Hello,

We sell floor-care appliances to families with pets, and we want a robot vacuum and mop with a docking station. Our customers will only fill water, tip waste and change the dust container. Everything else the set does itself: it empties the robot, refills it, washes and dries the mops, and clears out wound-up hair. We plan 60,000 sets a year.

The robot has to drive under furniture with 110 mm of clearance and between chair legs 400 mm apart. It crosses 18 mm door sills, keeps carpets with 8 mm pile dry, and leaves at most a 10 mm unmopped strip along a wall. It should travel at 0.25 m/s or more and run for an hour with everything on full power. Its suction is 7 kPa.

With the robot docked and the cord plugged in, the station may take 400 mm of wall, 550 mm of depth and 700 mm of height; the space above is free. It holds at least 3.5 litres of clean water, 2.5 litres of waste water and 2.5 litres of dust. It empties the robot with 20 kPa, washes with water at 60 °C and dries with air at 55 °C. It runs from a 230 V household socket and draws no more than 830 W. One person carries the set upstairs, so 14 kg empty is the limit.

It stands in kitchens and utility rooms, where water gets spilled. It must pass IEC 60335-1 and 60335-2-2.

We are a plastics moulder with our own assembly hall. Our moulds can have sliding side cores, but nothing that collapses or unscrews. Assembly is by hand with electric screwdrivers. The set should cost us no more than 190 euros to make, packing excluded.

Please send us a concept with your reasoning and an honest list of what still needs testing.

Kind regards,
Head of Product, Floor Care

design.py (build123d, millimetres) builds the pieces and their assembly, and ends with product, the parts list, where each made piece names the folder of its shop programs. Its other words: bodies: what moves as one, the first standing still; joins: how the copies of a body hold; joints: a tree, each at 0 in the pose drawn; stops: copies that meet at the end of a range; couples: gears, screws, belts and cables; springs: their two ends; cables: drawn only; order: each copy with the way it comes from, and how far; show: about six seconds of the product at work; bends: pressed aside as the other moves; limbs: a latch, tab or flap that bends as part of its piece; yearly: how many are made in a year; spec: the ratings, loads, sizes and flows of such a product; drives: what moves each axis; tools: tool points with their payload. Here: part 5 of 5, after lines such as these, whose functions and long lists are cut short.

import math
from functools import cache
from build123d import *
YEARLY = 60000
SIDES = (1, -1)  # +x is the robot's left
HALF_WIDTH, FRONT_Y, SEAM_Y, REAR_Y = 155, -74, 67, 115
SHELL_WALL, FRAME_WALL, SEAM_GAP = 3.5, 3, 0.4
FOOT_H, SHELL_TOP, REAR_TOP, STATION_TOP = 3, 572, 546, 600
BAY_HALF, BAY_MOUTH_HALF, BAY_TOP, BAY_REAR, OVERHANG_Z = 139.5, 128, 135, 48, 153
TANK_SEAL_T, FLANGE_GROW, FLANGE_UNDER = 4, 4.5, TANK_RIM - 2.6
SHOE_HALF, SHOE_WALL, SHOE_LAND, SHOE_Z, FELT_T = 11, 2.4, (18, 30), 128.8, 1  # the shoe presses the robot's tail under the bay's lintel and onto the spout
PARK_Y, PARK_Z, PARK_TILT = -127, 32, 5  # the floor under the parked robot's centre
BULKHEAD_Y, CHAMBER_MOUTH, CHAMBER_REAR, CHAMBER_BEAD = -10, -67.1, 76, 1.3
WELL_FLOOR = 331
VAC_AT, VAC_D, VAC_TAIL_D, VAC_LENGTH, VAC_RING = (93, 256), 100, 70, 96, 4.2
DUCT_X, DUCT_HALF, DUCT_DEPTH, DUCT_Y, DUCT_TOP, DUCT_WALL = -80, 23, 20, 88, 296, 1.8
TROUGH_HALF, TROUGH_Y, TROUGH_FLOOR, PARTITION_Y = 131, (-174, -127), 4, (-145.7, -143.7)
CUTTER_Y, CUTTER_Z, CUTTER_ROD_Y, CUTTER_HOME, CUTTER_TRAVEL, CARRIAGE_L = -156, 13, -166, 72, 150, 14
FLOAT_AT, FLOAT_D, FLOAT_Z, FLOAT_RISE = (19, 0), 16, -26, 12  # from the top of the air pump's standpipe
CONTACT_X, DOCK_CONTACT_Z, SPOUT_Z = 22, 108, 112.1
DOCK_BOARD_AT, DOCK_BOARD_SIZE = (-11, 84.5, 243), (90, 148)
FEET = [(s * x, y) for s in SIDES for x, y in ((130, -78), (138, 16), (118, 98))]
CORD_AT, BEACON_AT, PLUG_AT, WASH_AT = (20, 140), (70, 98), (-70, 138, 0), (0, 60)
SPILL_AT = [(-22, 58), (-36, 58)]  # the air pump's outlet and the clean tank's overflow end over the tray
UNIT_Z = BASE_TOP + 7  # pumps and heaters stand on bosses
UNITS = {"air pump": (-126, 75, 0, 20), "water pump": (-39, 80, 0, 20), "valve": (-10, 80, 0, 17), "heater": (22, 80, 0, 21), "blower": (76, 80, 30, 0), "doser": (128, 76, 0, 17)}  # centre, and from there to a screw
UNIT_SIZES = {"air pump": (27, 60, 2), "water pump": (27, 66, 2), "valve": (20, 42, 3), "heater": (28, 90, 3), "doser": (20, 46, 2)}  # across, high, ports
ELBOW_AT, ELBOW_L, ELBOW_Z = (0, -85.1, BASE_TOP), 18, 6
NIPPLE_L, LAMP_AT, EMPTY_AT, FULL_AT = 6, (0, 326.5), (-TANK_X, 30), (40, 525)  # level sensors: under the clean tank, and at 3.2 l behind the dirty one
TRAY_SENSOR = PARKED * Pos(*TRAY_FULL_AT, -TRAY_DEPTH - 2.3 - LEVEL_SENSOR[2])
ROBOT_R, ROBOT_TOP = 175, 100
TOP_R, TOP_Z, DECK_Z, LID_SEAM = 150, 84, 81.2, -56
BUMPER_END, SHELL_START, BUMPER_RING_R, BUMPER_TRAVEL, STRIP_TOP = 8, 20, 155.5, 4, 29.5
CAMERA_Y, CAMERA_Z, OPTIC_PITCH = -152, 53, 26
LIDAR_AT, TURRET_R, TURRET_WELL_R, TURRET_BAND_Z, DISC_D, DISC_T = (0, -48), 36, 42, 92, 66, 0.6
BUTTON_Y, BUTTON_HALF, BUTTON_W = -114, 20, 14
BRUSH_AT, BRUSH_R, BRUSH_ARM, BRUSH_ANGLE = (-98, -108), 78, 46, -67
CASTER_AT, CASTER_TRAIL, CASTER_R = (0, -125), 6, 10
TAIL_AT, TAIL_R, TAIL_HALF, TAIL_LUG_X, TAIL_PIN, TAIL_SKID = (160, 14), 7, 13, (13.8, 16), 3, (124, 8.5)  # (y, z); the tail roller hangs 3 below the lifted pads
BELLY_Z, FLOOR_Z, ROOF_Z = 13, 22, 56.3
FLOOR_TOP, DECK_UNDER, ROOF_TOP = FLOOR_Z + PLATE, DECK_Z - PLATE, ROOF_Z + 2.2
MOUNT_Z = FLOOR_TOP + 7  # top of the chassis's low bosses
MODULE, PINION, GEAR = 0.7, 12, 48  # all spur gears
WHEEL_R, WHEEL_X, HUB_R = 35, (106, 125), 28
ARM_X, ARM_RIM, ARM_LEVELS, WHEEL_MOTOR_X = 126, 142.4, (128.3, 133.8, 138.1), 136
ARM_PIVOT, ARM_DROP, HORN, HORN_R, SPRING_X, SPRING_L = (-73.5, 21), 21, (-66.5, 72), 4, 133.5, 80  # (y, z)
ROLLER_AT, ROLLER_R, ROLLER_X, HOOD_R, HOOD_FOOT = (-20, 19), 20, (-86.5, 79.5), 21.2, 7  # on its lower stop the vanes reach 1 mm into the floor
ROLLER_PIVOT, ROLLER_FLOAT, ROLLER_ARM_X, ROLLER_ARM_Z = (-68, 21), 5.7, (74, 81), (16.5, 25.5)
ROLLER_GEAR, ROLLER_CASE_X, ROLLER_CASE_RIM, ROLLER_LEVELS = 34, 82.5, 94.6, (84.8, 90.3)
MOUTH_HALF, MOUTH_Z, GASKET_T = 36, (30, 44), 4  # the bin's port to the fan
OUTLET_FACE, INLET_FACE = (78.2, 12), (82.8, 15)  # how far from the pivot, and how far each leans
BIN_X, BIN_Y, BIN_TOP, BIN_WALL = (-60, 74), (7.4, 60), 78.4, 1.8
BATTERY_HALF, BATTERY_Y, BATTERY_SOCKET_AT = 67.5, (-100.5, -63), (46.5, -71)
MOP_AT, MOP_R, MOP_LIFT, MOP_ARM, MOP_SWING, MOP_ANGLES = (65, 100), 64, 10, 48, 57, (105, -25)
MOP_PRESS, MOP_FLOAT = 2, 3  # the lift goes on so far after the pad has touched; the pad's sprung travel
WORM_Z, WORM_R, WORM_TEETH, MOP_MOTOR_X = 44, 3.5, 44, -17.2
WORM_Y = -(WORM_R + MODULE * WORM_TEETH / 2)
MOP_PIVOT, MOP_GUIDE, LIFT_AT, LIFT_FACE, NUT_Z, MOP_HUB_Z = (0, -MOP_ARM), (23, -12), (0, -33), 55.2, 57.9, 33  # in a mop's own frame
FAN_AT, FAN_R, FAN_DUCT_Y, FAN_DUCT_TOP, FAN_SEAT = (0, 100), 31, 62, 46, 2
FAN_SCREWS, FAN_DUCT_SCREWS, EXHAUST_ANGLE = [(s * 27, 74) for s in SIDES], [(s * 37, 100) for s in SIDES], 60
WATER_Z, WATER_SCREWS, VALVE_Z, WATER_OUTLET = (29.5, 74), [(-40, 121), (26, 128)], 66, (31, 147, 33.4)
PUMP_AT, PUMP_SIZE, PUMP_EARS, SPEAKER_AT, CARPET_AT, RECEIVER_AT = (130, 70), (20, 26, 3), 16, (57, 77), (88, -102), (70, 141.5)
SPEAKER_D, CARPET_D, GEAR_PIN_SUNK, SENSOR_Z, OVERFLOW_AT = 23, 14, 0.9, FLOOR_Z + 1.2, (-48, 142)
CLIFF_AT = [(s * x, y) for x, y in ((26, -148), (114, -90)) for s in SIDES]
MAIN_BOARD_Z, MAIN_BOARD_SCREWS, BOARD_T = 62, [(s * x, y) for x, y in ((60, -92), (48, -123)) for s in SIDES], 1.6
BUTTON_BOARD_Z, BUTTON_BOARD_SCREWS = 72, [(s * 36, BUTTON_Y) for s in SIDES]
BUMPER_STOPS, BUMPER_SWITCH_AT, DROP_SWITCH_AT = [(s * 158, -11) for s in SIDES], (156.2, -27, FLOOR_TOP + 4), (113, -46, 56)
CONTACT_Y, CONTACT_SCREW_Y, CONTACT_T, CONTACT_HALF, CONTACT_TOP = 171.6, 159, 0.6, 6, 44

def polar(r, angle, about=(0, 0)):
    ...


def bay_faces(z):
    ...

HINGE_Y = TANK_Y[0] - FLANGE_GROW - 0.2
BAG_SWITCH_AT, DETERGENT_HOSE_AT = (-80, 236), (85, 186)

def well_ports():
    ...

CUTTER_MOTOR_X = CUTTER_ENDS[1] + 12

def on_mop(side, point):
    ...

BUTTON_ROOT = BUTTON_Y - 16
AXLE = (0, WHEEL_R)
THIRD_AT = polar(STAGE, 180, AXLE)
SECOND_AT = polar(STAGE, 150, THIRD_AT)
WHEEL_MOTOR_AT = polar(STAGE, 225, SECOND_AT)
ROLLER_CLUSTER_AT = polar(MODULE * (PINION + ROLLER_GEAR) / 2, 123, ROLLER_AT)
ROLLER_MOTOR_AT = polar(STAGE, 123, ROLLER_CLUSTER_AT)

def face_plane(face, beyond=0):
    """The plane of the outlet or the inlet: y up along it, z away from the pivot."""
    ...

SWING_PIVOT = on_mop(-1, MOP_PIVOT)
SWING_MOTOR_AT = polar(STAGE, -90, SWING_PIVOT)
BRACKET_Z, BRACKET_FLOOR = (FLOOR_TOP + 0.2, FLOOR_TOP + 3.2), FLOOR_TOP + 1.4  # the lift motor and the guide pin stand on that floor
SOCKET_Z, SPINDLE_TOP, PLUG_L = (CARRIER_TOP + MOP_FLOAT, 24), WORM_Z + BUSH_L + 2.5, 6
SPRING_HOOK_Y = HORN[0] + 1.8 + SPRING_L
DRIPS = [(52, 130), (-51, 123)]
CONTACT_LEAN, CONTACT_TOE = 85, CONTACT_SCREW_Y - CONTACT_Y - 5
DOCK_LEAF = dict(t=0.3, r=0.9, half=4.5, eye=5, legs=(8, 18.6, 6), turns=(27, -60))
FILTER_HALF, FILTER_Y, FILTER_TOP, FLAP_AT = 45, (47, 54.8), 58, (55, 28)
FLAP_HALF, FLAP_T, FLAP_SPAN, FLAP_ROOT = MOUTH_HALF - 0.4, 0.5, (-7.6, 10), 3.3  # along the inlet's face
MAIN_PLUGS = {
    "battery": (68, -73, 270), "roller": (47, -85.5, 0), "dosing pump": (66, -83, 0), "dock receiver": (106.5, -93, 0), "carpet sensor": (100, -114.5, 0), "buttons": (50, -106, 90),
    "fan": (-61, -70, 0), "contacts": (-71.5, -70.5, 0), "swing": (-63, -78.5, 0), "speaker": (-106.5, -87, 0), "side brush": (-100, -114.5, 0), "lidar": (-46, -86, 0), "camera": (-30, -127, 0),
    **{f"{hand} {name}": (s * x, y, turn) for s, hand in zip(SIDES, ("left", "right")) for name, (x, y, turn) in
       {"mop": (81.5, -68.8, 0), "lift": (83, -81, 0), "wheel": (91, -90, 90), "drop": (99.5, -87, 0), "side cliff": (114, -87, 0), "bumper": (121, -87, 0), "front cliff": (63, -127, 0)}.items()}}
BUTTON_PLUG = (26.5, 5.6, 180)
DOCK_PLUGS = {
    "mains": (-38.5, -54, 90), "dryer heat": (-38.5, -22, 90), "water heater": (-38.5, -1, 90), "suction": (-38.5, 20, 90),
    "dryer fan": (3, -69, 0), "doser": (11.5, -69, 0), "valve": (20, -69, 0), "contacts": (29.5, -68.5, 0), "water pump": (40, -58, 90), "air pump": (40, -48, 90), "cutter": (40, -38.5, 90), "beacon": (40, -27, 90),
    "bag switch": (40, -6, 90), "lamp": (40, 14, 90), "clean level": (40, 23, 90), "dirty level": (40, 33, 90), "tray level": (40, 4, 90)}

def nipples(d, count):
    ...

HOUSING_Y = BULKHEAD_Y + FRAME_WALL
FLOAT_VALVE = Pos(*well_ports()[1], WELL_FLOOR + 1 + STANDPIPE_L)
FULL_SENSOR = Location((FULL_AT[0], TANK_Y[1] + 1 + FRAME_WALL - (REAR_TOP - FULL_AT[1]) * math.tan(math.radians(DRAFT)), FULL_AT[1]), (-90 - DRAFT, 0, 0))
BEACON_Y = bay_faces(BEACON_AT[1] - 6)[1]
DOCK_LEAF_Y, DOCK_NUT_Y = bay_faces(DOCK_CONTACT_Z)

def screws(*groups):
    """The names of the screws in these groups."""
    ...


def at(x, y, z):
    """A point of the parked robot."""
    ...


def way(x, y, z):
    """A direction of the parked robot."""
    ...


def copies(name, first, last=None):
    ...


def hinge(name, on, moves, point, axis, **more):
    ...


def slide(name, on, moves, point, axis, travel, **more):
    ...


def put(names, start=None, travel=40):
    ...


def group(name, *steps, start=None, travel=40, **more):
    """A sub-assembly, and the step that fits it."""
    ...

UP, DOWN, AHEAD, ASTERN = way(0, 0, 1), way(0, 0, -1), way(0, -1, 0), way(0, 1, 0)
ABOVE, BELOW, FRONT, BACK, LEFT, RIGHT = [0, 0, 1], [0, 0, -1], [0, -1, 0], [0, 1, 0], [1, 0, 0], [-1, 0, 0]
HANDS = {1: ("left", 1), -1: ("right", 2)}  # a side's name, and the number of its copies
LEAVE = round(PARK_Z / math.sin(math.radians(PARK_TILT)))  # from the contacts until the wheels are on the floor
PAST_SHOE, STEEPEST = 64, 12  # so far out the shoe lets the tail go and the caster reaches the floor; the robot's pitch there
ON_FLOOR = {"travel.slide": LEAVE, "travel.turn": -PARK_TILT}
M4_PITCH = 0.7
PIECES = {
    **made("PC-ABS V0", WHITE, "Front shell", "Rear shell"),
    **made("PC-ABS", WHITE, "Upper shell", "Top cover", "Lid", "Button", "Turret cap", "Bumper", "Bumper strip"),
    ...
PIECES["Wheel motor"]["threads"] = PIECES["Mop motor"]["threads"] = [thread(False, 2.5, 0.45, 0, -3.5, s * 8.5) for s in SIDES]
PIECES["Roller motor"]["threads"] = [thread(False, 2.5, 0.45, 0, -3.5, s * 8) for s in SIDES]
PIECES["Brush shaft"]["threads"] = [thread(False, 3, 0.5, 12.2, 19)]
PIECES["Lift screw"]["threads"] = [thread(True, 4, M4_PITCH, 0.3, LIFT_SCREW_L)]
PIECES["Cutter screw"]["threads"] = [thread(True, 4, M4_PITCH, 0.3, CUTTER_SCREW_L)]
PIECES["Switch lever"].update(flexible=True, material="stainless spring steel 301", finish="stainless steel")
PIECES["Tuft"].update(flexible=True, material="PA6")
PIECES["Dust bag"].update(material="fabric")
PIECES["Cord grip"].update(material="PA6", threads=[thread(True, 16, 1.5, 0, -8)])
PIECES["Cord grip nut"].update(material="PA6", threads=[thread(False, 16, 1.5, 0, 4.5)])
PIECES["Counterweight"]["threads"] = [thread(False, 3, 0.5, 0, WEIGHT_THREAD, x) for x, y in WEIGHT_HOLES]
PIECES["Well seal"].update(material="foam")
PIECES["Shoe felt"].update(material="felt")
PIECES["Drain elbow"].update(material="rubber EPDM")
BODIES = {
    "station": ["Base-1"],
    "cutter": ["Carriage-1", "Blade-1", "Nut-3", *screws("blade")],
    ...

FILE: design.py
JOINTS = [
    {"name": "travel", "type": "turn-slide", "on": "station", "moves": "robot", "at": at(0, *AXLE), "axis": AHEAD, "about": LEFT, "range": {"slide": [0, LEAVE], "turn": [-PARK_TILT, STEEPEST - PARK_TILT]}, "lifts_off": True, "comes_out": True,
     "after": {"left lift": MOP_LIFT, "right lift": MOP_LIFT, "roller float": ROLLER_FLOAT, "travel.slide": PAST_SHOE}},
    slide("cutter", "station", "cutter", [CUTTER_HOME, CUTTER_ROD_Y, CUTTER_Z], RIGHT, CUTTER_TRAVEL),
    hinge("cutter screw", "station", "cutter screw", [CUTTER_MOTOR_X, CUTTER_Y, CUTTER_Z], LEFT),
    slide("float valve", "station", "float ball", list((FLOAT_VALVE * Pos(*FLOAT_AT, FLOAT_Z)).position), ABOVE, FLOAT_RISE),
    slide("bumper", "robot", "bumper", at(0, -ROBOT_R, FLOOR_Z), ASTERN, BUMPER_TRAVEL),
    hinge("lidar", "robot", "lidar", at(*LIDAR_AT, DECK_Z), UP),
    hinge("fan", "robot", "fan", at(*FAN_AT, 66), UP),
    hinge("side brush", "robot", "side brush", at(*BRUSH_AT, FLOOR_Z), UP, after=ON_FLOOR),
    hinge("caster swivel", "robot", "caster", at(*CASTER_AT, 36), UP, after=ON_FLOOR),
    hinge("caster roll", "caster", "caster roller", at(0, CASTER_AT[1] + CASTER_TRAIL, CASTER_R), LEFT),
    hinge("tail roll", "robot", "tail roller", at(0, *TAIL_AT), LEFT),
    hinge("roller float", "robot", "roller frame", at(0, *ROLLER_PIVOT), LEFT, range=[0, ROLLER_FLOAT]),
    hinge("roller", "roller frame", "roller", at(0, *ROLLER_AT), LEFT),
    hinge("roller cluster", "roller frame", "roller cluster", at(ROLLER_LEVELS[1], *ROLLER_CLUSTER_AT), LEFT),
    hinge("roller rotor", "roller frame", "roller rotor", at(ROLLER_CASE_X, *ROLLER_MOTOR_AT), LEFT),
    hinge("mop swing", "robot", "swing bracket", at(*SWING_PIVOT, FLOOR_TOP), UP, range=[0, MOP_SWING], after=ON_FLOOR),
    hinge("swing pinion", "robot", "swing pinion", at(*SWING_MOTOR_AT, MOUNT_Z), UP),
]
COUPLES = [
    {"follows": "cutter screw", "drive": "cutter", "ratio": 360 / M4_PITCH, "between": ["Cutter screw-1", "Nut-3"]},
    {"follows": "roller cluster", "drive": "roller", "ratio": -ROLLER_GEAR / PINION, "between": ["Cluster gear-5", "Roller gear-1"]},
    {"follows": "roller rotor", "drive": "roller cluster", "ratio": -GEAR / PINION, "between": ["Roller rotor-1", "Cluster gear-5"]},
    {"follows": "swing pinion", "drive": "mop swing", "ratio": -GEAR / PINION, "between": ["Swing pinion-1", "Swing bracket-1"]},
]
STOPS = [
    *[{"joint": "cutter", "at": end, "between": ["Carriage-1", "Trough-1"]} for end in (0, CUTTER_TRAVEL)],
    *[{"joint": "float valve", "at": end, "between": ["Float ball-1", "Float cage-1"]} for end in (0, FLOAT_RISE)],
    *[{"joint": "bumper", "at": end, "between": ["Bumper strip-1", screws("bumper stops")[0]]} for end in (0, BUMPER_TRAVEL)],
    {"joint": "roller float", "at": 0, "between": ["Roller frame-1", "Bottom cover-1"]},
    {"joint": "roller float", "at": ROLLER_FLOAT, "between": ["Roller frame-1", "Chassis-1"]},
]
DRIVES = [
    {"joint": "cutter", "by": ["Cutter motor-1", "Cutter screw-1"], "rated": 10, "peak": 25, "speed": 12},
    {"joint": "lidar", "by": ["Lidar base-1", "Lidar head-1"], "rated": 0.005, "peak": 0.02, "speed": 1980},
    {"joint": "fan", "by": ["Fan case-1", "Fan rotor-1"], "rated": 0.005, "peak": 0.01, "speed": 222000},
    {"joint": "side brush", "by": ["Brush drive-1", "Brush shaft-1"], "rated": 0.04, "peak": 0.15, "speed": 1200},
    {"joint": "roller", "by": ["Roller motor-1", "Roller rotor-1"], "rated": 0.06, "peak": 0.16, "speed": 7200},
    {"joint": "mop swing", "by": ["Swing motor-1", "Swing pinion-1"], "rated": 0.25, "peak": 0.7, "speed": 90},
]
JOINS = [
    ["Status lens-1", "Front shell-1", "glue"], ["Cover gasket-1", "Dust cover-1", "glue"], ["Bag switch-1", "Bag chamber-1", "glue"], ["Motor filter-1", "Bag chamber-1", "glue"],
    ["Vent foam-1", "Rear shell-1", "glue"], ["Duct left-1", "Duct right-1", "weld"], ["Spout-1", "Base-1", "snap"], ["Wash nozzle-1", "Base-1", "glue"], *[[seal, "Ramp-1", "glue"] for seal in copies("Ramp seal", 2)], ["Shoe felt-1", "Front shell-1", "glue"], ["Drain elbow-1", "Base-1", "glue"], ["Beacon-1", "Base-1", "glue"], ["Status lamp-1", "Bag chamber-1", "glue"], ["Well seal-1", "Tank well-1", "glue"], ["Level sensor-3", "Base-1", "glue"],
    ["Motor ring-1", "Bag chamber-1", "press"], ["Motor ring-2", "Motor housing-1", "press"], ["Detergent-1", "Bag chamber-1", "rests"], ["Tray-1", "Base-1", "rests"], ["Guide rod-1", "Trough-1", "glue"], ["Nut-3", "Carriage-1", "glue"],
    *[join for a, b in zip(copies("Cover magnet", 4), copies("Cover magnet", 5, 8)) for join in ([a, "Dust cover-1", "glue"], [b, "Front shell-1", "glue"], [a, b, "magnet"])],
    *[[foot, "Base-1", "glue"] for foot in copies("Foot", len(FEET))], *[[seal, "Tank well-1", "snap"] for seal in copies("Port seal", 4)],
    ["Standpipe-1", "Tank-1", "glue"], ["Standpipe-2", "Tank-1", "glue"], ["Standpipe-3", "Tank-2", "glue"], ["Tank valve-1", "Tank-2", "glue"], ["Float cage-1", "Standpipe-2", "glue"],
    ["Bumper strip-1", "Bumper-1", "weld"], ["Window-1", "Bumper-1", "glue"], ["Turret disc-1", "Turret cap-1", "glue"], *[[tuft, "Side brush-1", "glue"] for tuft in copies("Tuft", 3)],
    ["Caster stem-1", "Caster fork-1", "press"], ["Caster axle-1", "Caster fork-1", "press"], ["Tail axle-1", "Tail roller-1", "press"],
    ["Roller guard-1", "Roller frame-1", "snap"], *[["Roller gear pin-1", half, "press"] for half in ("Roller case-1", "Roller case cover-1")], ["Bush-7", "Roller case-1", "press"], ["Bearing outer-1", "Roller cap-1", "press"],
    ["Roller socket-1", "Roller core-1", "glue"], ["Roller sleeve-1", "Roller core-1", "press"], ["Roller pin-1", "Roller core-1", "press"], ["Bearing inner-1", "Roller pin-1", "press"],
    ["Roller gasket-1", "Roller frame-1", "glue"], ["Floor lip-1", "Roller guard-1", "glue"], ["Inlet flap-1", "Bin-1", "glue"], ["Port gasket-1", "Fan duct-1", "glue"], ["Fan seat-1", "Fan duct-1", "glue"], ["Exhaust-1", "Fan case-1", "press"], ["Exhaust foam-1", "Exhaust-1", "press"],
    ["Bin-1", "Chassis-1", "rests"], ["Bin lid-1", "Bin-1", "snap"], ["Filter seal-1", "Filter-1", "glue"], ["Emptying flap-1", "Bin lid-1", "snap"], ["Water lid-1", "Water tank-1", "weld"], ["Refill valve-1", "Water tank-1", "snap"],
    *[[unit, "Chassis-1", "glue"] for unit in ("Speaker-1", "Battery socket-1", "Carpet sensor-1", *copies("Cliff sensor", 4))],
]
SPRINGS, SUBS = [], {}
BENDS = [*[[seal, other] for seal in copies("Ramp seal", 2) for other in ("Roller guard-1", "Tail roller-1")], ["Tuft-2", "Ramp-1"],
         *[[rubber, other] for rubber in ("Roller sleeve-1", "Floor lip-1") for other in (*copies("Ramp seal", 2), "Ramp-1", "Comb-1", "Trough-1")]]

for side, (hand, n) in HANDS.items():
    arm, cover, bracket_name = f"{hand.title()} arm-1", f"{hand.title()} arm cover-1", "Mop bracket-1" if side > 0 else "Swing bracket-1"
    third, second, pins, bushes = f"Cluster gear-{2 * n - 1}", f"Cluster gear-{2 * n}", copies("Gear pin", 2 * n - 1, 2 * n), copies("Bush", 2 * n + 1, 2 * n + 2)
    carrier_body, outward, inward = "robot" if side > 0 else "swing bracket", [side, 0, 0], [-side, 0, 0]
    BODIES |= {
        f"{hand} arm": [arm, cover, f"Wheel motor-{n}", f"Bush-{n}", *pins, *screws(f"arm {side}", f"wheel motor {side}")],
        f"{hand} wheel": [f"Wheel gear-{n}", f"Hub-{n}", f"Tyre-{n}", *screws(f"wheel {side}")],
        f"{hand} third": [third], f"{hand} second": [second], f"{hand} rotor": [f"Wheel rotor-{n}"],
        f"{hand} mop case": [f"Mop case-{n}", f"Mop case top-{n}", f"Mop motor-{n}", f"Nut-{n}", *bushes, *screws(f"mop {side}", f"mop motor {side}")],
        f"{hand} mop": [f"Mop spindle-{n}", f"Mop spring-{n}", f"Spindle plug-{n}"],
        f"{hand} pad": [f"Mop magnet-{n}", f"Mop carrier-{n}", f"Hook tape-{n}", f"Mop cloth-{n}", *screws(f"keeper {side}")],
        f"{hand} worm": [f"Worm-{n}"], f"{hand} lift screw": [f"Lift screw-{n}"],
    }
    JOINTS += [
        hinge(f"{hand} suspension", "robot", f"{hand} arm", at(side * WHEEL_X[0], *ARM_PIVOT), LEFT, range=[-ARM_DROP, 0], after=ON_FLOOR, lifted=True),
        *[hinge(f"{hand} {name}", f"{hand} arm", f"{hand} {name}", at(side * ARM_X, *centre), LEFT) for name, centre in (("wheel", AXLE), ("third", THIRD_AT), ("second", SECOND_AT), ("rotor", WHEEL_MOTOR_AT))],
        slide(f"{hand} lift", carrier_body, f"{hand} mop case", at(*on_mop(side, MOP_PIVOT), WORM_Z), UP, MOP_LIFT, range=[-MOP_PRESS, MOP_LIFT]),
        hinge(f"{hand} lift screw", carrier_body, f"{hand} lift screw", at(*on_mop(side, LIFT_AT), LIFT_FACE), UP),
        hinge(f"{hand} mop", f"{hand} mop case", f"{hand} mop", at(*on_mop(side, (0, 0)), WORM_Z), UP),
        slide(f"{hand} float", f"{hand} mop", f"{hand} pad", at(*on_mop(side, (0, 0)), SOCKET_Z[0] + 3), UP, MOP_FLOAT),
        hinge(f"{hand} worm", f"{hand} mop case", f"{hand} worm", at(*on_mop(side, (0, WORM_Y)), WORM_Z), way(*polar(1, MOP_ANGLES[side < 0]), 0)),
    ]
    COUPLES += [
        *[{"follows": f"{hand} {fast}", "drive": f"{hand} {slow}", "ratio": -GEAR / PINION, "between": pair}
          for fast, slow, pair in (("third", "wheel", [third, f"Wheel gear-{n}"]), ("second", "third", [second, third]), ("rotor", "second", [f"Wheel rotor-{n}", second]))],
        {"follows": f"{hand} mop", "drive": f"{hand} worm", "ratio": -1 / WORM_TEETH, "between": [f"Mop spindle-{n}", f"Worm-{n}"]},
        {"follows": f"{hand} lift screw", "drive": f"{hand} lift", "ratio": -360 / M4_PITCH, "between": [f"Lift screw-{n}", f"Nut-{n}"]},
    ]
    STOPS += [
        *[{"joint": f"{hand} suspension", "at": end, "between": [arm, "Chassis-1"]} for end in (0, -ARM_DROP)],
        *[{"joint": f"{hand} float", "at": end, "between": [f"{name}-{n}", f"Mop spindle-{n}"]} for end, name in ((0, "Mop magnet"), (MOP_FLOAT, "Mop carrier"))],
        {"joint": f"{hand} lift", "at": -MOP_PRESS, "between": [f"Mop case-{n}", bracket_name]}, {"joint": f"{hand} lift", "at": MOP_LIFT, "between": [f"Mop case top-{n}", "Upper shell-1"]},
    ]
    DRIVES += [
        {"joint": f"{hand} wheel", "by": [f"Wheel motor-{n}", f"Wheel rotor-{n}"], "rated": 0.3, "peak": 0.9, "speed": 480},
        {"joint": f"{hand} worm", "by": [f"Mop motor-{n}", f"Worm-{n}"], "rated": 0.009, "peak": 0.022, "speed": 1080 * WORM_TEETH},  # 0.22 N m at the pad
        {"joint": f"{hand} lift", "by": [f"Lift motor-{n}", f"Lift screw-{n}"], "rated": 20, "peak": 50, "speed": 6},
    ]
    SPRINGS.append({"copy": f"Wheel spring-{n}", "from": ["robot", at(side * SPRING_X, SPRING_HOOK_Y, HORN[1])], "to": [f"{hand} arm", at(side * SPRING_X, SPRING_HOOK_Y - SPRING_L, HORN[1])]})
    SPRINGS.append({"copy": f"Mop spring-{n}", "from": [f"{hand} pad", at(*on_mop(side, (0, 0)), SOCKET_Z[1] + 3)], "to": [f"{hand} mop", at(*on_mop(side, (0, 0)), SPINDLE_TOP - PLUG_L)]})
    BENDS += [[f"Bumper spring-{n}", "Bumper-1"], [f"Switch lever-{n}", "Bumper strip-1"], [f"Switch lever-{n + 2}", arm], [f"Dock contact-{n}", f"Contact-{n}"]]
    JOINS += [
        [f"Tank-{n}", "Tank well-1", "rests"], [f"Tank seal-{n}", f"Tank-{n}", "glue"], [f"Tank latch-{n}", f"Tank lid-{n}", "weld"], [f"Tank latch-{n}", f"Tank-{n}", "snap"], [f"Level sensor-{n}", "Tank well-1", "glue"],
        [f"Magnet-{n}", "Upper shell-1", "glue"], [f"Magnet-{n + 2}", "Lid-1", "glue"], [f"Magnet-{n + 2}", f"Magnet-{n}", "magnet"],
        [f"Bush-{n}", arm, "press"], *[[pin, half, "press"] for pin in pins for half in (arm, cover)], [f"Tyre-{n}", f"Hub-{n}", "press"], [f"Frame pin-{n}", "Roller frame-1", "press"],
        *[[f"{part}-{n}", bracket_name, "press"] for part in ("Mop pivot", "Mop guide")], [f"Lift motor-{n}", bracket_name, "glue"],
        [bushes[0], f"Mop case-{n}", "press"], [bushes[1], f"Mop case top-{n}", "press"], [f"Nut-{n}", f"Mop case top-{n}", "glue"],
        [f"Spindle plug-{n}", f"Mop spindle-{n}", "press"], [screws(f"keeper {side}")[0], f"Mop magnet-{n}", "magnet"],
        [f"Hook tape-{n}", f"Mop carrier-{n}", "glue"], [f"Mop cloth-{n}", f"Mop carrier-{n}", "press"],  # the hub centres the cloth, and the hook tape holds and drives it
    ]
    SUBS[side] = {
        "arm": group(
            f"{hand} wheel module", put(arm), put([f"Bush-{n}", *pins], outward), put([f"Wheel motor-{n}", f"Wheel rotor-{n}"], inward, 50), put(screws(f"wheel motor {side}"), outward),
            put(f"Wheel gear-{n}", outward), put(third, outward), put(second, outward), put(cover, outward), put(screws(f"arm {side}"), outward),
            group(f"{hand} wheel", put(f"Hub-{n}"), put(f"Tyre-{n}", inward), start=inward), put(screws(f"wheel {side}"), inward), put(f"Arm pin-{n}", inward),
            start=DOWN, travel=80, turn={"at": at(0, *ARM_PIVOT), "axis": LEFT, "angle": 1 - ARM_DROP}),
        "bracket": group(
            f"{hand} bracket", put(bracket_name), put([f"Mop pivot-{n}", f"Mop guide-{n}"], UP), put([f"Lift motor-{n}", f"Lift screw-{n}"], UP), start=UP, travel=70),
        "gearbox": group(
            f"{hand} mop gearbox", put(f"Mop case-{n}"), put(bushes[0], UP), group(f"{hand} spindle", put(f"Mop spindle-{n}"), put(f"Mop magnet-{n}", UP), put(f"Mop spring-{n}", UP), put(f"Spindle plug-{n}", UP), start=UP, travel=50),
            group(f"{hand} mop motor", put([f"Mop motor-{n}", f"Worm-{n}"]), put(screws(f"mop motor {side}"), way(*polar(1, MOP_ANGLES[side < 0]), 0)), start=UP), group(f"{hand} case top", put(f"Mop case top-{n}"), put([bushes[1], f"Nut-{n}"], DOWN), start=UP), put(screws(f"mop {side}"), UP), start=UP, travel=80),
        "pad": group(f"{hand} pad", put(f"Mop carrier-{n}"), put(screws(f"keeper {side}"), UP), put(f"Hook tape-{n}", DOWN), put(f"Mop cloth-{n}", DOWN), start=DOWN),
        "tank": group(
            f"{hand} tank", put(f"Tank-{n}"), put(["Standpipe-1", "Standpipe-2"] if side > 0 else ["Standpipe-3", "Tank valve-1"], ABOVE, 250), put(f"Tank seal-{n}", ABOVE),
            [put(["Float cage-1", "Float ball-1"], ABOVE, 50)] if side > 0 else [],
            group(f"{hand} tank lid", put(f"Tank lid-{n}"), put(f"Tank latch-{n}", BACK), put(f"Tank handle-{n}", ABOVE), put(screws(f"handle {side}"), ABOVE),
                  turn={"at": [0, HINGE_Y, FLANGE_UNDER], "axis": LEFT, "angle": 15}, path=[[0, -4, 0], [0, 0, 40]]), start=ABOVE, travel=260),
    }

both = lambda name: [step for side in SIDES for step in SUBS[side][name]]
BLAST = way(*polar(1, EXHAUST_ANGLE), 0)
ORDER = [
    put("Front shell-1"), put(["Status lens-1", "Shoe felt-1"], BELOW, 20), put(copies("Cover magnet", 5, 8), FRONT),
    *group("bag chamber", put("Bag chamber-1"), put(["Motor filter-1", "Bag switch-1"], FRONT, 160), put(["Motor ring-1", "Status lamp-1"], BACK, 100),
           group("suction unit", put("Motor housing-1"), put("Motor ring-2", FRONT, 110), put("Suction motor-1", FRONT, 110), start=BACK, travel=110), put(screws("housing"), BACK, 120),
           start=BACK, travel=160),
    put(screws("chamber"), FRONT),
    *group("base", put("Base-1"), put(copies("Foot", len(FEET)), BELOW), put(["Spout-1", "Wash nozzle-1", *copies("Dock contact", 2)], FRONT), put(copies("Machine screw", 2, 3), FRONT), put(copies("Terminal nut", 2), BACK),
           put(["Air pump-1", "Water pump-1", "Valve-1", "Water heater-1", "Detergent pump-1", "Dryer-1", "Drain elbow-1", "Level sensor-3"], ABOVE, 160), put(screws("units"), ABOVE, 160),
           put("Beacon-1", BACK), put(copies("Guide", 2), FRONT), put(screws("guides"), BACK), start=BACK, travel=200),
    put(screws("base"), BACK, 110),
    *group("duct", put("Duct left-1"), put("Duct right-1", RIGHT), start=BACK, travel=260),
    put("Dock board-1", BACK), put(screws("dock board"), BACK),
    *group("tank well", put("Tank well-1"), put([*copies("Port seal", 4), "Level sensor-2"], ABOVE, 240), put(["Level sensor-1", "Well seal-1"], BACK, 150), start=BACK, travel=180),
    put(screws("well"), BACK, 140),
    *group("rear shell", put("Rear shell-1"), put("Vent foam-1", FRONT, 60), put("Cord grip-1", BACK), put("Cord grip nut-1", FRONT), start=BACK, travel=60),
    put(screws("rear"), BACK), put("Plug-1", ABOVE),
    *group("ramp", put("Ramp-1"), put(copies("Ramp seal", 2), UP), put("Comb-1", BELOW), put(screws("comb"), BELOW),
           group("cutter", put("Trough-1"),
                 group("cutter drive", put("Carriage-1"), put("Nut-3", RIGHT), put("Blade-1", BACK), put(screws("blade"), BACK), put("Guide rod-1", RIGHT, 170), put(["Cutter motor-1", "Cutter screw-1"], LEFT, 170), start=ABOVE),
                 put(screws("cutter motor"), ABOVE), start=BELOW),
           put(screws("trough"), BELOW), start=FRONT, travel=140),
    put(screws("ramp"), BELOW),
    {"put": ["Tray-1"], "path": [[0, 0, 18.5], [3, -5, 0], [0, -25, 0], [0, 0, 8], [0, -230, 0]]},  # its spigot passes beside the ramp's rail
    put(["Dust bag-1", "Detergent-1"], FRONT, 160),
    *group("dust cover", put("Dust cover-1"), put(["Cover gasket-1", *copies("Cover magnet", 4)], BACK), start=FRONT),
    *both("tank"),
    *group(
        "robot", put("Chassis-1"),
        put([*copies("Cliff sensor", 4), "Carpet sensor-1", "Speaker-1", "Battery socket-1", "Dock receiver-1", "Dosing pump-1", *copies("Contact", 2), *copies("Bumper spring", 2)], UP, 70),
        put(["Brush drive-1", "Brush shaft-1"], UP, 70), put(copies("Counterweight", 2), UP, 70), put(copies("Machine screw", 4, 7), DOWN),
        *[put([f"Switch-{k}", f"Switch lever-{k}"], UP if k < 3 else DOWN, 70) for k in range(1, 5)],
        put(screws("floor units", "contacts", "leaves", "bumper switches"), UP, 70), put(screws("drop switches"), DOWN, 60),
        group("caster", put("Caster fork-1"), put("Caster stem-1", UP), put("Caster roller-1", DOWN), put("Caster axle-1", LEFT), start=DOWN),
        put("Tail roller-1", DOWN), put("Tail axle-1", LEFT),
        both("arm"), *[{"put": [f"Wheel spring-{n}"], "from": UP, "travel": 30} for n in (1, 2)],
        group("roller unit", put("Roller frame-1"), put("Frame pin-1", LEFT), put("Frame pin-2", RIGHT), put("Roller gasket-1", ASTERN),
              group("roller", put("Roller core-1"), put("Roller socket-1", LEFT), put("Roller sleeve-1", RIGHT, 170), put("Roller pin-1", RIGHT),
                    group("roller cap", put("Roller cap-1"), put(["Bearing outer-1", "Bearing inner-1"], LEFT), start=RIGHT), start=DOWN, travel=50),
              group("roller gearbox", put("Roller case-1"), put(["Bush-7", "Roller gear pin-1"], LEFT), put(["Roller motor-1", "Roller rotor-1"], RIGHT), put(screws("roller motor"), LEFT),
                    put("Roller gear-1", LEFT), put("Cluster gear-5", LEFT), put("Roller case cover-1", LEFT), put(screws("roller cover"), LEFT), start=LEFT, travel=60),
              put(screws("roller case"), LEFT), put("Roller guard-1", DOWN), put("Floor lip-1", DOWN), start=DOWN, travel=70),
        put("Battery-1", DOWN, 50), put("Bottom cover-1", DOWN), put(screws("pan"), DOWN),
        both("bracket"), put(screws("bracket"), DOWN), put(["Swing motor-1", "Swing pinion-1"], UP, 70), put(screws("swing motor"), UP, 70), both("gearbox"),
        group("fan duct", put("Fan duct-1"), put("Port gasket-1", AHEAD), put("Fan seat-1", UP), start=UP, travel=70),
        group("water tank", put("Water tank-1"), put("Refill valve-1", ASTERN), put("Water lid-1", UP), start=UP, travel=70), put(screws("ducts"), UP, 70),
        group("fan", put(["Fan case-1", "Fan rotor-1"]), put("Exhaust-1", BLAST), put("Exhaust foam-1", BLAST), start=UP), put(screws("fan"), UP),
        put(["Camera module-1", "Camera lens-1", *copies("Side optic", 2)], UP, 50), put(screws("camera"), UP), put("Main board-1", UP), put(screws("main board"), UP),
        put(["Lidar base-1", "Lidar head-1", "Lidar lens-1"], UP), put(screws("lidar"), UP),
        group("upper shell", put("Upper shell-1"), put(["Button-1", *copies("Magnet", 2)], UP), put("Top cover-1", UP), put(screws("top cover"), DOWN),
              group("turret", put("Turret cap-1"), put("Turret disc-1", UP), start=UP), put(screws("turret"), DOWN), put("Button board-1", DOWN), put(screws("button board"), DOWN), start=UP, travel=80),
        put(screws("shell"), DOWN, 70),
        group("bumper", put("Bumper-1"), put("Window-1", ASTERN), put("Bumper strip-1", DOWN), start=AHEAD, travel=190), put(screws("bumper stops"), DOWN),
        group("side brush", put("Side brush-1"), put(copies("Tuft", 3), DOWN), start=DOWN), put("Machine screw-1", DOWN), both("pad"),
        group("bin", put("Bin-1"), {"put": ["Inlet flap-1"], "path": [way(0, 12, 0), way(0, 0, 50)]}, group("filter", put("Filter-1"), put("Filter seal-1", ASTERN), start=UP, travel=60), group("bin lid", put("Bin lid-1"), put("Emptying flap-1", DOWN), start=UP), start=UP, travel=70),
        group("lid", put("Lid-1"), put(copies("Magnet", 3, 4), DOWN), start=UP),
        turn={"at": [0, SHOE_LAND[1], SHOE_Z], "axis": LEFT, "angle": -1.6}, path=[[0, -13, 0], [0, -26, 5], way(0, 160 - LEAVE, 0)]),  # nose up under the shoe, so that the pads go over the tray's rim
]

pressed = lambda depth: {f"{hand} {joint}": sign * depth for hand in ("left", "right") for joint, sign in (("lift", -1), ("float", 1))}
# The way out: how far, the robot's turn, and the drop of its wheel arms. The tail rises along the shoe, then its roller runs down the rail and the ramp
WAY_OUT = [(0, 0, 0), (10, 0, 0), (42, 2.8, 0), (62, 3.4, 1.5), (104, 0.1, 5), (130, 0.1, 7.3), (148, -0.8, 10.4), (168, -0.8, 13.2), (203, -0.8, 10.9), (245, -4.2, 8), (264, -PARK_TILT, 6.7), (LEAVE, -PARK_TILT, 0)]
ROLLING = {"left wheel": WHEEL_R, "right wheel": WHEEL_R, "caster roll": CASTER_R, "tail roll": TAIL_R}
docking_speed = lambda far: min(30 + 6 * far, 250)  # mm a second: the robot creeps near the contacts


def driven(places, others):
    steps = []
    for (before, _, _), (far, turn, drop) in zip(places, places[1:]):
        move = {"travel.slide": far, "travel.turn": turn, "left suspension": -drop, "right suspension": -drop, "roller float": ROLLER_FLOAT if far else 0}
        move |= {joint: round(math.degrees(far / r)) for joint, r in ROLLING.items()}
        move |= {joint: round(first + (last - first) * abs(far - places[0][0]) / LEAVE) for joint, (first, last) in others.items()}
        steps.append({"move": move, "seconds": round(abs(far - before) / docking_speed(min(far, before)), 2), "steady": True})
    return steps


SHOW = [
    {"move": {"left lift": MOP_LIFT, "right lift": MOP_LIFT, "lidar": 360}, "seconds": 0.5},
    *driven(WAY_OUT, {"lidar": (360, 1440), "cutter": (0, CUTTER_TRAVEL)}),
    {"move": {"left lift": 0, "right lift": 0, "roller float": 0, "lidar": 1620, "side brush": 540}, "seconds": 0.4},
    {"move": {**pressed(MOP_PRESS), "lidar": 1800, "side brush": 720, "roller": 360, "fan": 720}, "seconds": 0.2},
    {"move": {"mop swing": MOP_SWING, "left worm": -720 * WORM_TEETH, "right worm": 720 * WORM_TEETH, "lidar": 2520, "side brush": 1440, "roller": 1440, "fan": 2880, "cutter": 0}, "seconds": 1.2, "steady": True},
    {"move": {"mop swing": 0, "left worm": -1080 * WORM_TEETH, "right worm": 1080 * WORM_TEETH, "left float": 0, "right float": 0, "left lift": MOP_LIFT, "right lift": MOP_LIFT, "roller float": ROLLER_FLOAT, "lidar": 2880, "side brush": 1800, "roller": 1800, "fan": 3600}, "seconds": 0.7},
    *driven(WAY_OUT[::-1], {"lidar": (2880, 3600)}),
    {"move": pressed(0), "seconds": 0.4},
]


# ---------------------------------------------------------------- leads and hoses
def girth(name):
    """How far a lead's cores lie from its middle, and the radius of its bends."""
    d, cores = LEADS[name][0], len(LEADS[name][1])
    spread = 0.51 * d / math.sin(math.pi / cores) if cores > 1 else 0
    return spread, 3.3 * d + spread


def end(point, direction, body="robot", row=None):
    """Where a lead ends, the way that it leaves there, and the side on which its first core lies."""
    return body, Vector(point), Vector(direction).normalized(), Vector(row or (BACK if abs(direction[0]) > 0.9 else LEFT))


def main_plug(name):
    x, y, turn = MAIN_PLUGS[name]
    return end((x, y, MAIN_BOARD_Z + BOARD_T + 5.7), ABOVE, row=(*polar(-1, turn), 0))


def dock_plug(name, high=5.7):
    x, y, turn = DOCK_PLUGS[name]
    return end((DOCK_BOARD_AT[0] - x, DOCK_BOARD_AT[1] + BOARD_T + high, DOCK_BOARD_AT[2] + y), BACK, "station", BELOW if turn else LEFT)


def pole(plug, side):
    """One of the two cores in a plug."""
    return plug[0], plug[1] + (side * 1.25, 0, 0), *plug[2:]


def fixed(point, direction):
    return end(point, direction, "station")


def mop_end(side, point, z, angle, body):
    return end((*on_mop(side, point), z), (*polar(1, MOP_ANGLES[side < 0] + angle), 0), body)


def nipple(name, k):
    d, high, ports = UNIT_SIZES[name]
    return fixed(Vector(*UNITS[name][:2], UNIT_Z + high + NIPPLE_L) + nipples(d, ports)[k], ABOVE)


def terminals(name):
    d, high, ports = UNIT_SIZES[name]
    return fixed((UNITS[name][0], UNITS[name][1] + d / 2, UNIT_Z + 0.8 * high), BACK)


def dosing_nipple(k):
    return end(Vector(*PUMP_AT, MOUNT_Z + PUMP_SIZE[1] + NIPPLE_L) + nipples(PUMP_SIZE[0], PUMP_SIZE[2])[k], ABOVE)


def tank_port(k):
    return fixed((*well_ports()[k], WELL_FLOOR - 14), BELOW)


PAIR, MAINS, HOSE = ("red plastic", "black plastic"), ("brown plastic", "blue plastic"), ("white rubber",)
SIGNAL = (*PAIR, "grey plastic")
# diameter and colours of the cores, and both ends; the robot's lie in its own frame
LEADS = {
    "battery": (1.6, SIGNAL, end((MAIN_PLUGS["battery"][0] - 13.5, MAIN_PLUGS["battery"][1], MAIN_BOARD_Z + BOARD_T + 4.5), RIGHT), end((*BATTERY_SOCKET_AT, ROOF_Z - 0.2), ABOVE)),
    "buttons": (0.8, SIGNAL, main_plug("buttons"), end((BUTTON_PLUG[0], BUTTON_Y + BUTTON_PLUG[1] + 3, BUTTON_BOARD_Z + BOARD_T + 1.6), BACK)),
    "camera": (0.9, SIGNAL, main_plug("camera"), end((-18, CAMERA_Y + 13, CAMERA_Z + 13.4), ABOVE)),
    "lidar": (0.9, SIGNAL, main_plug("lidar"), end((LIDAR_AT[0] - 58, LIDAR_AT[1], 73), RIGHT)),
    "speaker": (0.9, PAIR, main_plug("speaker"), end((SPEAKER_AT[0] - 6, SPEAKER_AT[1] - 4, FLOOR_TOP + 6), ABOVE)),
    "side brush": (1.1, PAIR, main_plug("side brush"), end((BRUSH_AT[0], BRUSH_AT[1] - 7, 52), FRONT)),
    "carpet sensor": (0.9, SIGNAL, main_plug("carpet sensor"), end((*CARPET_AT, SENSOR_Z + 9), ABOVE)),
    "roller": (1.4, PAIR, main_plug("roller"), end((ROLLER_CASE_X - 43, ROLLER_MOTOR_AT[0], ROLLER_MOTOR_AT[1] + 13.85), ABOVE, "roller frame")),
    "fan": (1.4, SIGNAL, main_plug("fan"), end((FAN_AT[0] - 15, FAN_AT[1] - 15, 69), ABOVE)),
    "swing": (1, SIGNAL, main_plug("swing"), end((*SWING_MOTOR_AT, MOUNT_Z + 29.4), ABOVE)),
    "dosing pump": (1, PAIR, main_plug("dosing pump"), end((PUMP_AT[0], PUMP_AT[1] - 10, MOUNT_Z + 21), FRONT)),
    "dock receiver": (0.8, SIGNAL, main_plug("dock receiver"), end((RECEIVER_AT[0], RECEIVER_AT[1] + 4, MOUNT_Z + 8), FRONT)),
    "tank hose": (3.6, HOSE, end(WATER_OUTLET, LEFT), dosing_nipple(0)),
    "cord": (7, ("black rubber",), fixed((PLUG_AT[0] + 30, PLUG_AT[1], 8), LEFT), fixed((CORD_AT[0], REAR_Y - 8, CORD_AT[1]), BACK)),
    "mains": (2.4, MAINS, dock_plug("mains", 9.4), fixed((CORD_AT[0], REAR_Y - 8, CORD_AT[1]), FRONT)),
    "suction": (2.2, MAINS, dock_plug("suction", 9.4), fixed((VAC_AT[0] + polar(45.7, 157.5)[0], HOUSING_Y + VAC_RING + 42.6, VAC_AT[1] + polar(45.7, 157.5)[1]), BACK)),
    "water heater": (2.2, MAINS, dock_plug("water heater", 9.4), terminals("heater")),
    "dryer heat": (2, MAINS, dock_plug("dryer heat", 9.4), fixed((UNITS["blower"][0] + 8, UNITS["blower"][1] - 6, UNIT_Z + 76), ABOVE)),
    "dryer fan": (1.3, PAIR, dock_plug("dryer fan"), fixed((UNITS["blower"][0] - 8, UNITS["blower"][1] - 6, UNIT_Z + 76), ABOVE)),
    **{name: (1.3, PAIR, dock_plug(name), terminals(name)) for name in ("air pump", "water pump", "valve", "doser")},
    "cutter": (1, SIGNAL, dock_plug("cutter"), fixed((CUTTER_MOTOR_X + 27, CUTTER_Y + 5, CUTTER_Z + 3), BACK)),
    "beacon": (0.9, SIGNAL, dock_plug("beacon"), fixed((BEACON_AT[0] - 6, BEACON_Y + 6, BEACON_AT[1]), BACK)),
    "lamp": (1, PAIR, dock_plug("lamp"), fixed((LAMP_AT[0], HOUSING_Y + 5, LAMP_AT[1]), BACK)),
    "bag switch": (1, PAIR, dock_plug("bag switch"), fixed((BAG_SWITCH_AT[0], CHAMBER_REAR, BAG_SWITCH_AT[1]), BACK)),
    "drain hose": (8, HOSE, fixed(Vector(ELBOW_AT) + (0, ELBOW_L, ELBOW_Z), BACK), tank_port(0)),
    "air hose": (6, HOSE, tank_port(1), nipple("air pump", 0)),
    "blow-off hose": (6, HOSE, nipple("air pump", 1), fixed((SPILL_AT[0][0], BAY_REAR - 10, SPILL_AT[0][1]), BACK)),
    "overflow hose": (6, HOSE, tank_port(2), fixed((SPILL_AT[1][0], BAY_REAR - 10, SPILL_AT[1][1]), BACK)),
    "dirty level": (0.9, SIGNAL, dock_plug("dirty level"), fixed((FULL_SENSOR * Pos(0, 7, 2)).position, BELOW)),
    "clean level": (0.9, SIGNAL, dock_plug("clean level"), fixed((*EMPTY_AT, WELL_FLOOR + FRAME_WALL), BELOW)),
    "tray level": (0.9, SIGNAL, dock_plug("tray level"), fixed((TRAY_SENSOR * Pos(6, 0)).position, BELOW)),
    "clean hose": (6, HOSE, tank_port(3), nipple("water pump", 1)),
    "pump hose": (5, HOSE, nipple("water pump", 0), nipple("heater", 1)),
    "hot hose": (5, HOSE, nipple("heater", 2), nipple("valve", 1)),
    "refill hose": (5, HOSE, nipple("valve", 0), fixed((0, bay_faces(SPOUT_Z)[0] + 8, SPOUT_Z), BACK)),
    "wash hose": (5, HOSE, nipple("valve", 2), fixed((WASH_AT[0], bay_faces(WASH_AT[1])[0] + 9, WASH_AT[1]), BACK)),
    "detergent hose": (4, HOSE, fixed((DETERGENT_HOSE_AT[0], -19, DETERGENT_HOSE_AT[1]), BACK), nipple("doser", 0)),
    "dosing hose": (4, HOSE, nipple("doser", 1), nipple("heater", 0)),
}
for side, (hand, n) in HANDS.items():
    core = PAIR[n - 1:n]
    LEADS |= {
        f"{hand} wheel": (1.1, SIGNAL, main_plug(f"{hand} wheel"), end((side * (WHEEL_MOTOR_X - 31.5), WHEEL_MOTOR_AT[0], WHEEL_MOTOR_AT[1] + 11.2), ABOVE, f"{hand} arm")),
        f"{hand} mop": (1.2, PAIR, main_plug(f"{hand} mop"), mop_end(side, (MOP_MOTOR_X - 31, WORM_Y), WORM_Z + 6, 180, f"{hand} mop case")),
        f"{hand} lift": (0.9, SIGNAL, main_plug(f"{hand} lift"), mop_end(side, (6, LIFT_AT[1] - 1.5), BRACKET_Z[1] + 1.9, 0, "robot" if side > 0 else "swing bracket")),
        f"{hand} drop": (0.8, PAIR, main_plug(f"{hand} drop"), end((side * DROP_SWITCH_AT[0], DROP_SWITCH_AT[1] + 3.25, DROP_SWITCH_AT[2] + 3), BACK)),
        f"{hand} bumper": (0.8, PAIR, main_plug(f"{hand} bumper"), end((side * BUMPER_SWITCH_AT[0], BUMPER_SWITCH_AT[1] + 3.25, BUMPER_SWITCH_AT[2] + 4), BACK)),
        **{f"{hand} {name} cliff": (0.8, SIGNAL, main_plug(f"{hand} {name} cliff"), end((*CLIFF_AT[k + n - 1], SENSOR_Z + 7), ABOVE)) for name, k in (("front", 0), ("side", 2))},
        f"{hand} contact": (1.6, core, pole(main_plug("contacts"), -side), end((side * CONTACT_X, CONTACT_Y + CONTACT_TOE + 0.5, FLOOR_TOP + CONTACT_T + 0.5), FRONT)),
        f"{hand} drip hose": (3, HOSE, dosing_nipple(3 - n), end((*DRIPS[n - 1], FLOOR_Z), ABOVE)),
        f"{hand} dock contact": (1.8, core, pole(dock_plug("contacts"), side), fixed((side * CONTACT_X, DOCK_LEAF_Y - DOCK_LEAF["t"] + 6, DOCK_CONTACT_Z), BACK)),
    }
# straight lengths at both ends, and the corners between
WAYS = {
    "battery": (4.5, 2),
    "buttons": (5, 4),
    "camera": (4.5, 3.5),
    "lidar": (4, 3.5, (-61.5, -52.5, 70.5)),
    "speaker": (6, 1.5, (-99.5, -80, 69.5), (-62, 63.5, 53.5), (39, 68.5, 47.5)),
    "side brush": (6, 3.5, (-95.5, -122.5, 72)),
    "carpet sensor": (7, 1.5, (92.5, -124, 67.5)),
    "roller": (6.5, 5),
    "fan": (6, 5.5, (-69.5, 15, 69.5), (-64.5, 61, 76.5)),
    "swing": (4.5, 4, (-72.5, 22, 66.5)),
    "dosing pump": (4, 3, (96, 39.5, 77.5)),
    "dock receiver": (6, 2.5, (95, -87, 68), (76.5, 135, 68)),
    "tank hose": (16, 12, (88, 124.5, 75)),
    "cord": (17, 58),
    "mains": (12, 12),
    "suction": (15, 17, (38.5, 100.5, 275)),
    "water heater": (10, 11.5, (45, 96, 180)),
    "dryer heat": (7, 4.5, (23, 103.5, 210.5), (75, 71.5, 124.5)),
    "dryer fan": (8, 2.5),
    "air pump": (8.5, 6.5, (-46, 94, 185), (-72.5, 76, 123)),
    "water pump": (3.5, 4.5, (-37.5, 110, 146)),
    "valve": (17.5, 19),
    "doser": (4.5, 6.5, (-17, 97.5, 182), (98, 80.5, 93.5)),
    "cutter": (4, 5, (-27.5, 98.5, 174.5), (-4.5, 53, 15.5), (39.5, -17.5, 20.5), (104.5, -123.5, 25.5)),
    "beacon": (3, 6, (-32, 99.5, 202)),
    "lamp": (7.5, 23, (-43, 99.5, 316.5), (-18, 73.5, 325.5)),
    "bag switch": (7, 4.5, (-44, 91, 227)),

    "drain hose": (32, 15.5, (1, 29, 11), (-2, 85, 7), (17.5, 55.5, 70.5), (39.5, 69.5, 148), (49, 90, 281.5)),
    "air hose": (12, 12, (64.5, 92, 291), (42.5, 107, 266.5), (-23, 107.5, 166.5), (-70.5, 75, 115.5)),
    "blow-off hose": (30, 34, (-24.5, 77, 162.5)),
    "overflow hose": (82.5, 24, (-131, 87.5, 125.5), (-73, 74.5, 62)),
    "clean hose": (10, 4, (-53, 104, 290.5), (-53.5, 98.5, 140)),
    "pump hose": (4.5, 27, (-15, 89, 119)),
    "hot hose": (30.5, 56.5),
    "refill hose": (7.5, 13),
    "wash hose": (19, 7, (18, 99, 94), (7, 90.5, 37.5)),
    "detergent hose": (9, 2.5, (101.5, 54.5, 170)),
    "dosing hose": (14.5, 23),
    "left wheel": (5.5, 2, (97, -64, 68.5), (102, -54.5, 67.5), (102.5, -34, 61)),
    "left mop": (5.5, 2.5, (78, 32.5, 56)),
    "left lift": (2.5, 4, (79.5, -66, 77.5), (81.5, 15.5, 61), (75.5, 80.5, 30), (87, 115, 32.5)),
    "left drop": (3, 6, (96.5, -65, 73), (105.5, -45, 67.5)),
    "left bumper": (5.5, 3.5, (142, -78, 61), (150, -69, 49), (151.5, -21, 36)),
    "left front cliff": (6, 2, (54, -132.5, 68), (39.5, -131.5, 42.5)),
    "left side cliff": (6, 1, (128, -82.5, 65)),
    "left contact": (7, 3, (-71, 29.5, 62), (-55.5, 93, 77), (-12, 131, 29)),
    "left drip hose": (12, 42, (81.5, 104.5, 64)),
    "left dock contact": (15.5, 7.5),
    "dirty level": (3.5, 16.5, (21, 101.5, 277.5), (23.5, 105.5, 348)),
    "right wheel": (5, 2.5, (-96.5, -66, 70.5), (-102, -53.5, 67), (-102.5, -33.5, 59.5)),
    "right mop": (5.5, 2, (-89.5, 24.5, 62.5), (-126, 114, 58.5)),
    "right lift": (3.5, 12.5, (-64.5, -13, 77.5), (-63.5, 62.5, 37.5)),
    "right drop": (3, 5.5, (-96.5, -66, 73.5), (-107.5, -42.5, 65.5)),
    "right bumper": (6, 6, (-141.5, -78, 59), (-150, -69, 49.5), (-151.5, -22.5, 37)),
    "right front cliff": (5.5, 2, (-55, -132.5, 69), (-39.5, -131.5, 43)),
    "right side cliff": (6, 1, (-128, -82.5, 65)),
    "right contact": (6.5, 22, (-64.5, 59.5, 50.5), (-39.5, 78.5, 43.5)),
    "right drip hose": (10, 8, (-10.5, 126.5, 77)),
    "right dock contact": (8, 3, (-35.5, 98, 158.5)),
    "clean level": (6.5, 4, (-53.5, 88.5, 321)),
    "tray level": (5, 17, (-41, 104.5, 169.5), (-40.5, 58.5, 107), (-29, 65, 14.5)),
}


RIDING = {"left wheel": 1, "right wheel": 1, "left mop": 1, "right mop": 3, "right lift": 1}  # corners that move with the lead's far end


def cables(name):
    """A lead's cores, side by side: straight runs, and an arc round each corner."""
    d, colours, (body, start, out, side), (far_body, finish, back, _) = LEADS[name]
    (spread, radius), (first, last, *corners) = girth(name), WAYS[name]
    path = [start, start + out * first, *map(Vector, corners), finish + back * last, finish]
    points = [(body, start, out)]
    for k, (before, corner, after) in enumerate(zip(path, path[1:], path[2:])):
        a, b = (corner - before).normalized(), (after - corner).normalized()
        half, on = math.radians(a.get_angle(b)) / 2, far_body if k >= len(path) - 2 - RIDING.get(name, 0) else body
        reach, sag = radius * math.tan(half), radius * (1 / math.cos(half) - 1)
        arc = [(corner - a * reach, a), *([(corner + (b - a).normalized() * sag, (a + b).normalized())] if half > 0.45 else []), (corner + b * reach, b)]
        points += [(on, p, v) for p, v in arc if half > 0.02 and min((p - points[-1][1]).length, (p - finish).length) > 0.4]
    points.append((far_body, finish, -back))
    through = [[] for colour in colours]
    for (on, p, v), before in zip(points, [out] + [point[2] for point in points]):
        side = (side - (before + v) * (side.dot(v) / (1 + before.dot(v)))).normalized()  # the cores don't twist
        for k, core in enumerate(through):
            u, w = polar(spread, 360 * k / len(colours))
            q = p + side * u + v.cross(side) * w
            core.append([on, [round(c, 3) for c in q], [round(c, 4) for c in v]] if on == "station" else [on, at(*q), way(*v)])
    return [{"d": d, "finish": colour, "through": core} for colour, core in zip(colours, through)]


# Station rails. Mains 230 V 8 A: cord in its gland, fuse, then a relay each for suction motor (3.5 A), water heater (3 A) and dryer heat (0.3 A), which work in turn.
#   24 V 1.25 A from the supply module; from it 20 V 0.85 A for the dock contacts, and 12 V 0.7 A for the relays, the MOSFETs of air pump, water pump, valve, doser and
#   dryer fan, and the cutter's H bridge, one pump at a time; 3.3 V 0.1 A for controller, beacon, lamp, bag switch, the cutter's encoder and the three level sensors.
#   A shunt in the contacts' return tells that the robot is parked, and its requests come in through the beacon's receiver; pumps, heaters, suction and cutter run only
#   while both hold. A full dirty tank, an empty clean one, a tray that doesn't drain or a missing bag stops the work that needs them.
# Robot rails. Battery 14.4 V, fused at 5 A, behind a main switch that the middle key or the dock turns on and the controller turns off; a charger chip fills it from
#   the contacts at 0.9 A up to 16.7 V. On it: fan (its own driver, 1.7 A); MOSFETs of mops (cut off at 1.5 A) and side brush (0.5 A), each with a shunt that the controller
#   reads; H bridges limited to 2 A for the roller, which reverses, 1 A for the wheels and 0.33 A for lifts and swing. 5 V 2 A for the Linux module with its radio and antenna,
#   lidar, camera and dosing pump. 3.3 V 0.2 A for controller, gyro, speaker, encoders, switches, buttons and the cliff, carpet and dock sensors. Each has the lead and plug of its name.
# There are no brakes: worms and screws lock themselves, shorted motors stop the wheels, and chocks hold them on the ramp. Any button or a drop switch stops all drives.
# Hoses are listed among the cables
CABLES = [core for name in WAYS for core in cables(name)]

product = {
    "name": "Robot vacuum and mop with service station",
    "yearly": YEARLY,
    "pieces": PIECES, "bodies": BODIES, "joins": JOINS, "joints": JOINTS, "stops": STOPS, "couples": COUPLES, "springs": SPRINGS, "bends": BENDS, "drives": DRIVES,
    "limbs": [{"name": "button", "of": "Button-1", "box": [[-30, BUTTON_ROOT + 0.5, BUTTON_BOARD_Z], [30, BUTTON_Y + 10, TOP_Z + 1]], "at": at(0, BUTTON_ROOT + 0.5, DECK_Z - 0.4), "axis": way(*RIGHT), "range": [0, 1.8]},
              {"name": "inlet flap", "of": "Inlet flap-1", "box": [[-MOUTH_HALF, FLAP_SPAN[0] - 1, -1], [MOUTH_HALF, FLAP_ROOT, 2]],
               "at": at(*face_plane(INLET_FACE, BIN_WALL).from_local_coords((0, FLAP_ROOT, FLAP_T / 2))), "axis": LEFT, "range": [-60, 70]}],
    "tools": [{"on": "Bin-1", "at": at(0, sum(BIN_Y) / 2, 45), "payload_kg": 0.15}, {"on": "Water tank-1", "at": at(-20, WATER_OUTLET[1], 50), "payload_kg": 0.1},
              *[{"on": f"Mop cloth-{n}", "at": at(side * MOP_AT[0], MOP_AT[1], 0), "payload_kg": 0.05} for side, (hand, n) in HANDS.items()]],
    "cables": CABLES, "order": ORDER, "show": SHOW,
    "spec": {"grams": 12600, "size": [2 * ROBOT_R, None, STATION_TOP], "volts": 230, "watts": 830, "hot": {"Water heater-1": 60, "Dryer-1": 55}, "flows": [  # hot: the water and the air that leave them
        {"of": "air", "bar": 0.07, "in": at(0, ROLLER_AT[0] - 19, HOOD_FOOT + 2), "out": at(0, FILTER_Y[0] - 3, 40), "open": {"inlet flap": 70}, "bore": 8},
        {"of": "air", "bar": 0.2, "in": [0, PARTITION_Y[1] + 7, 20], "out": [DUCT_X, 30, 280], "bore": 12}]},
}
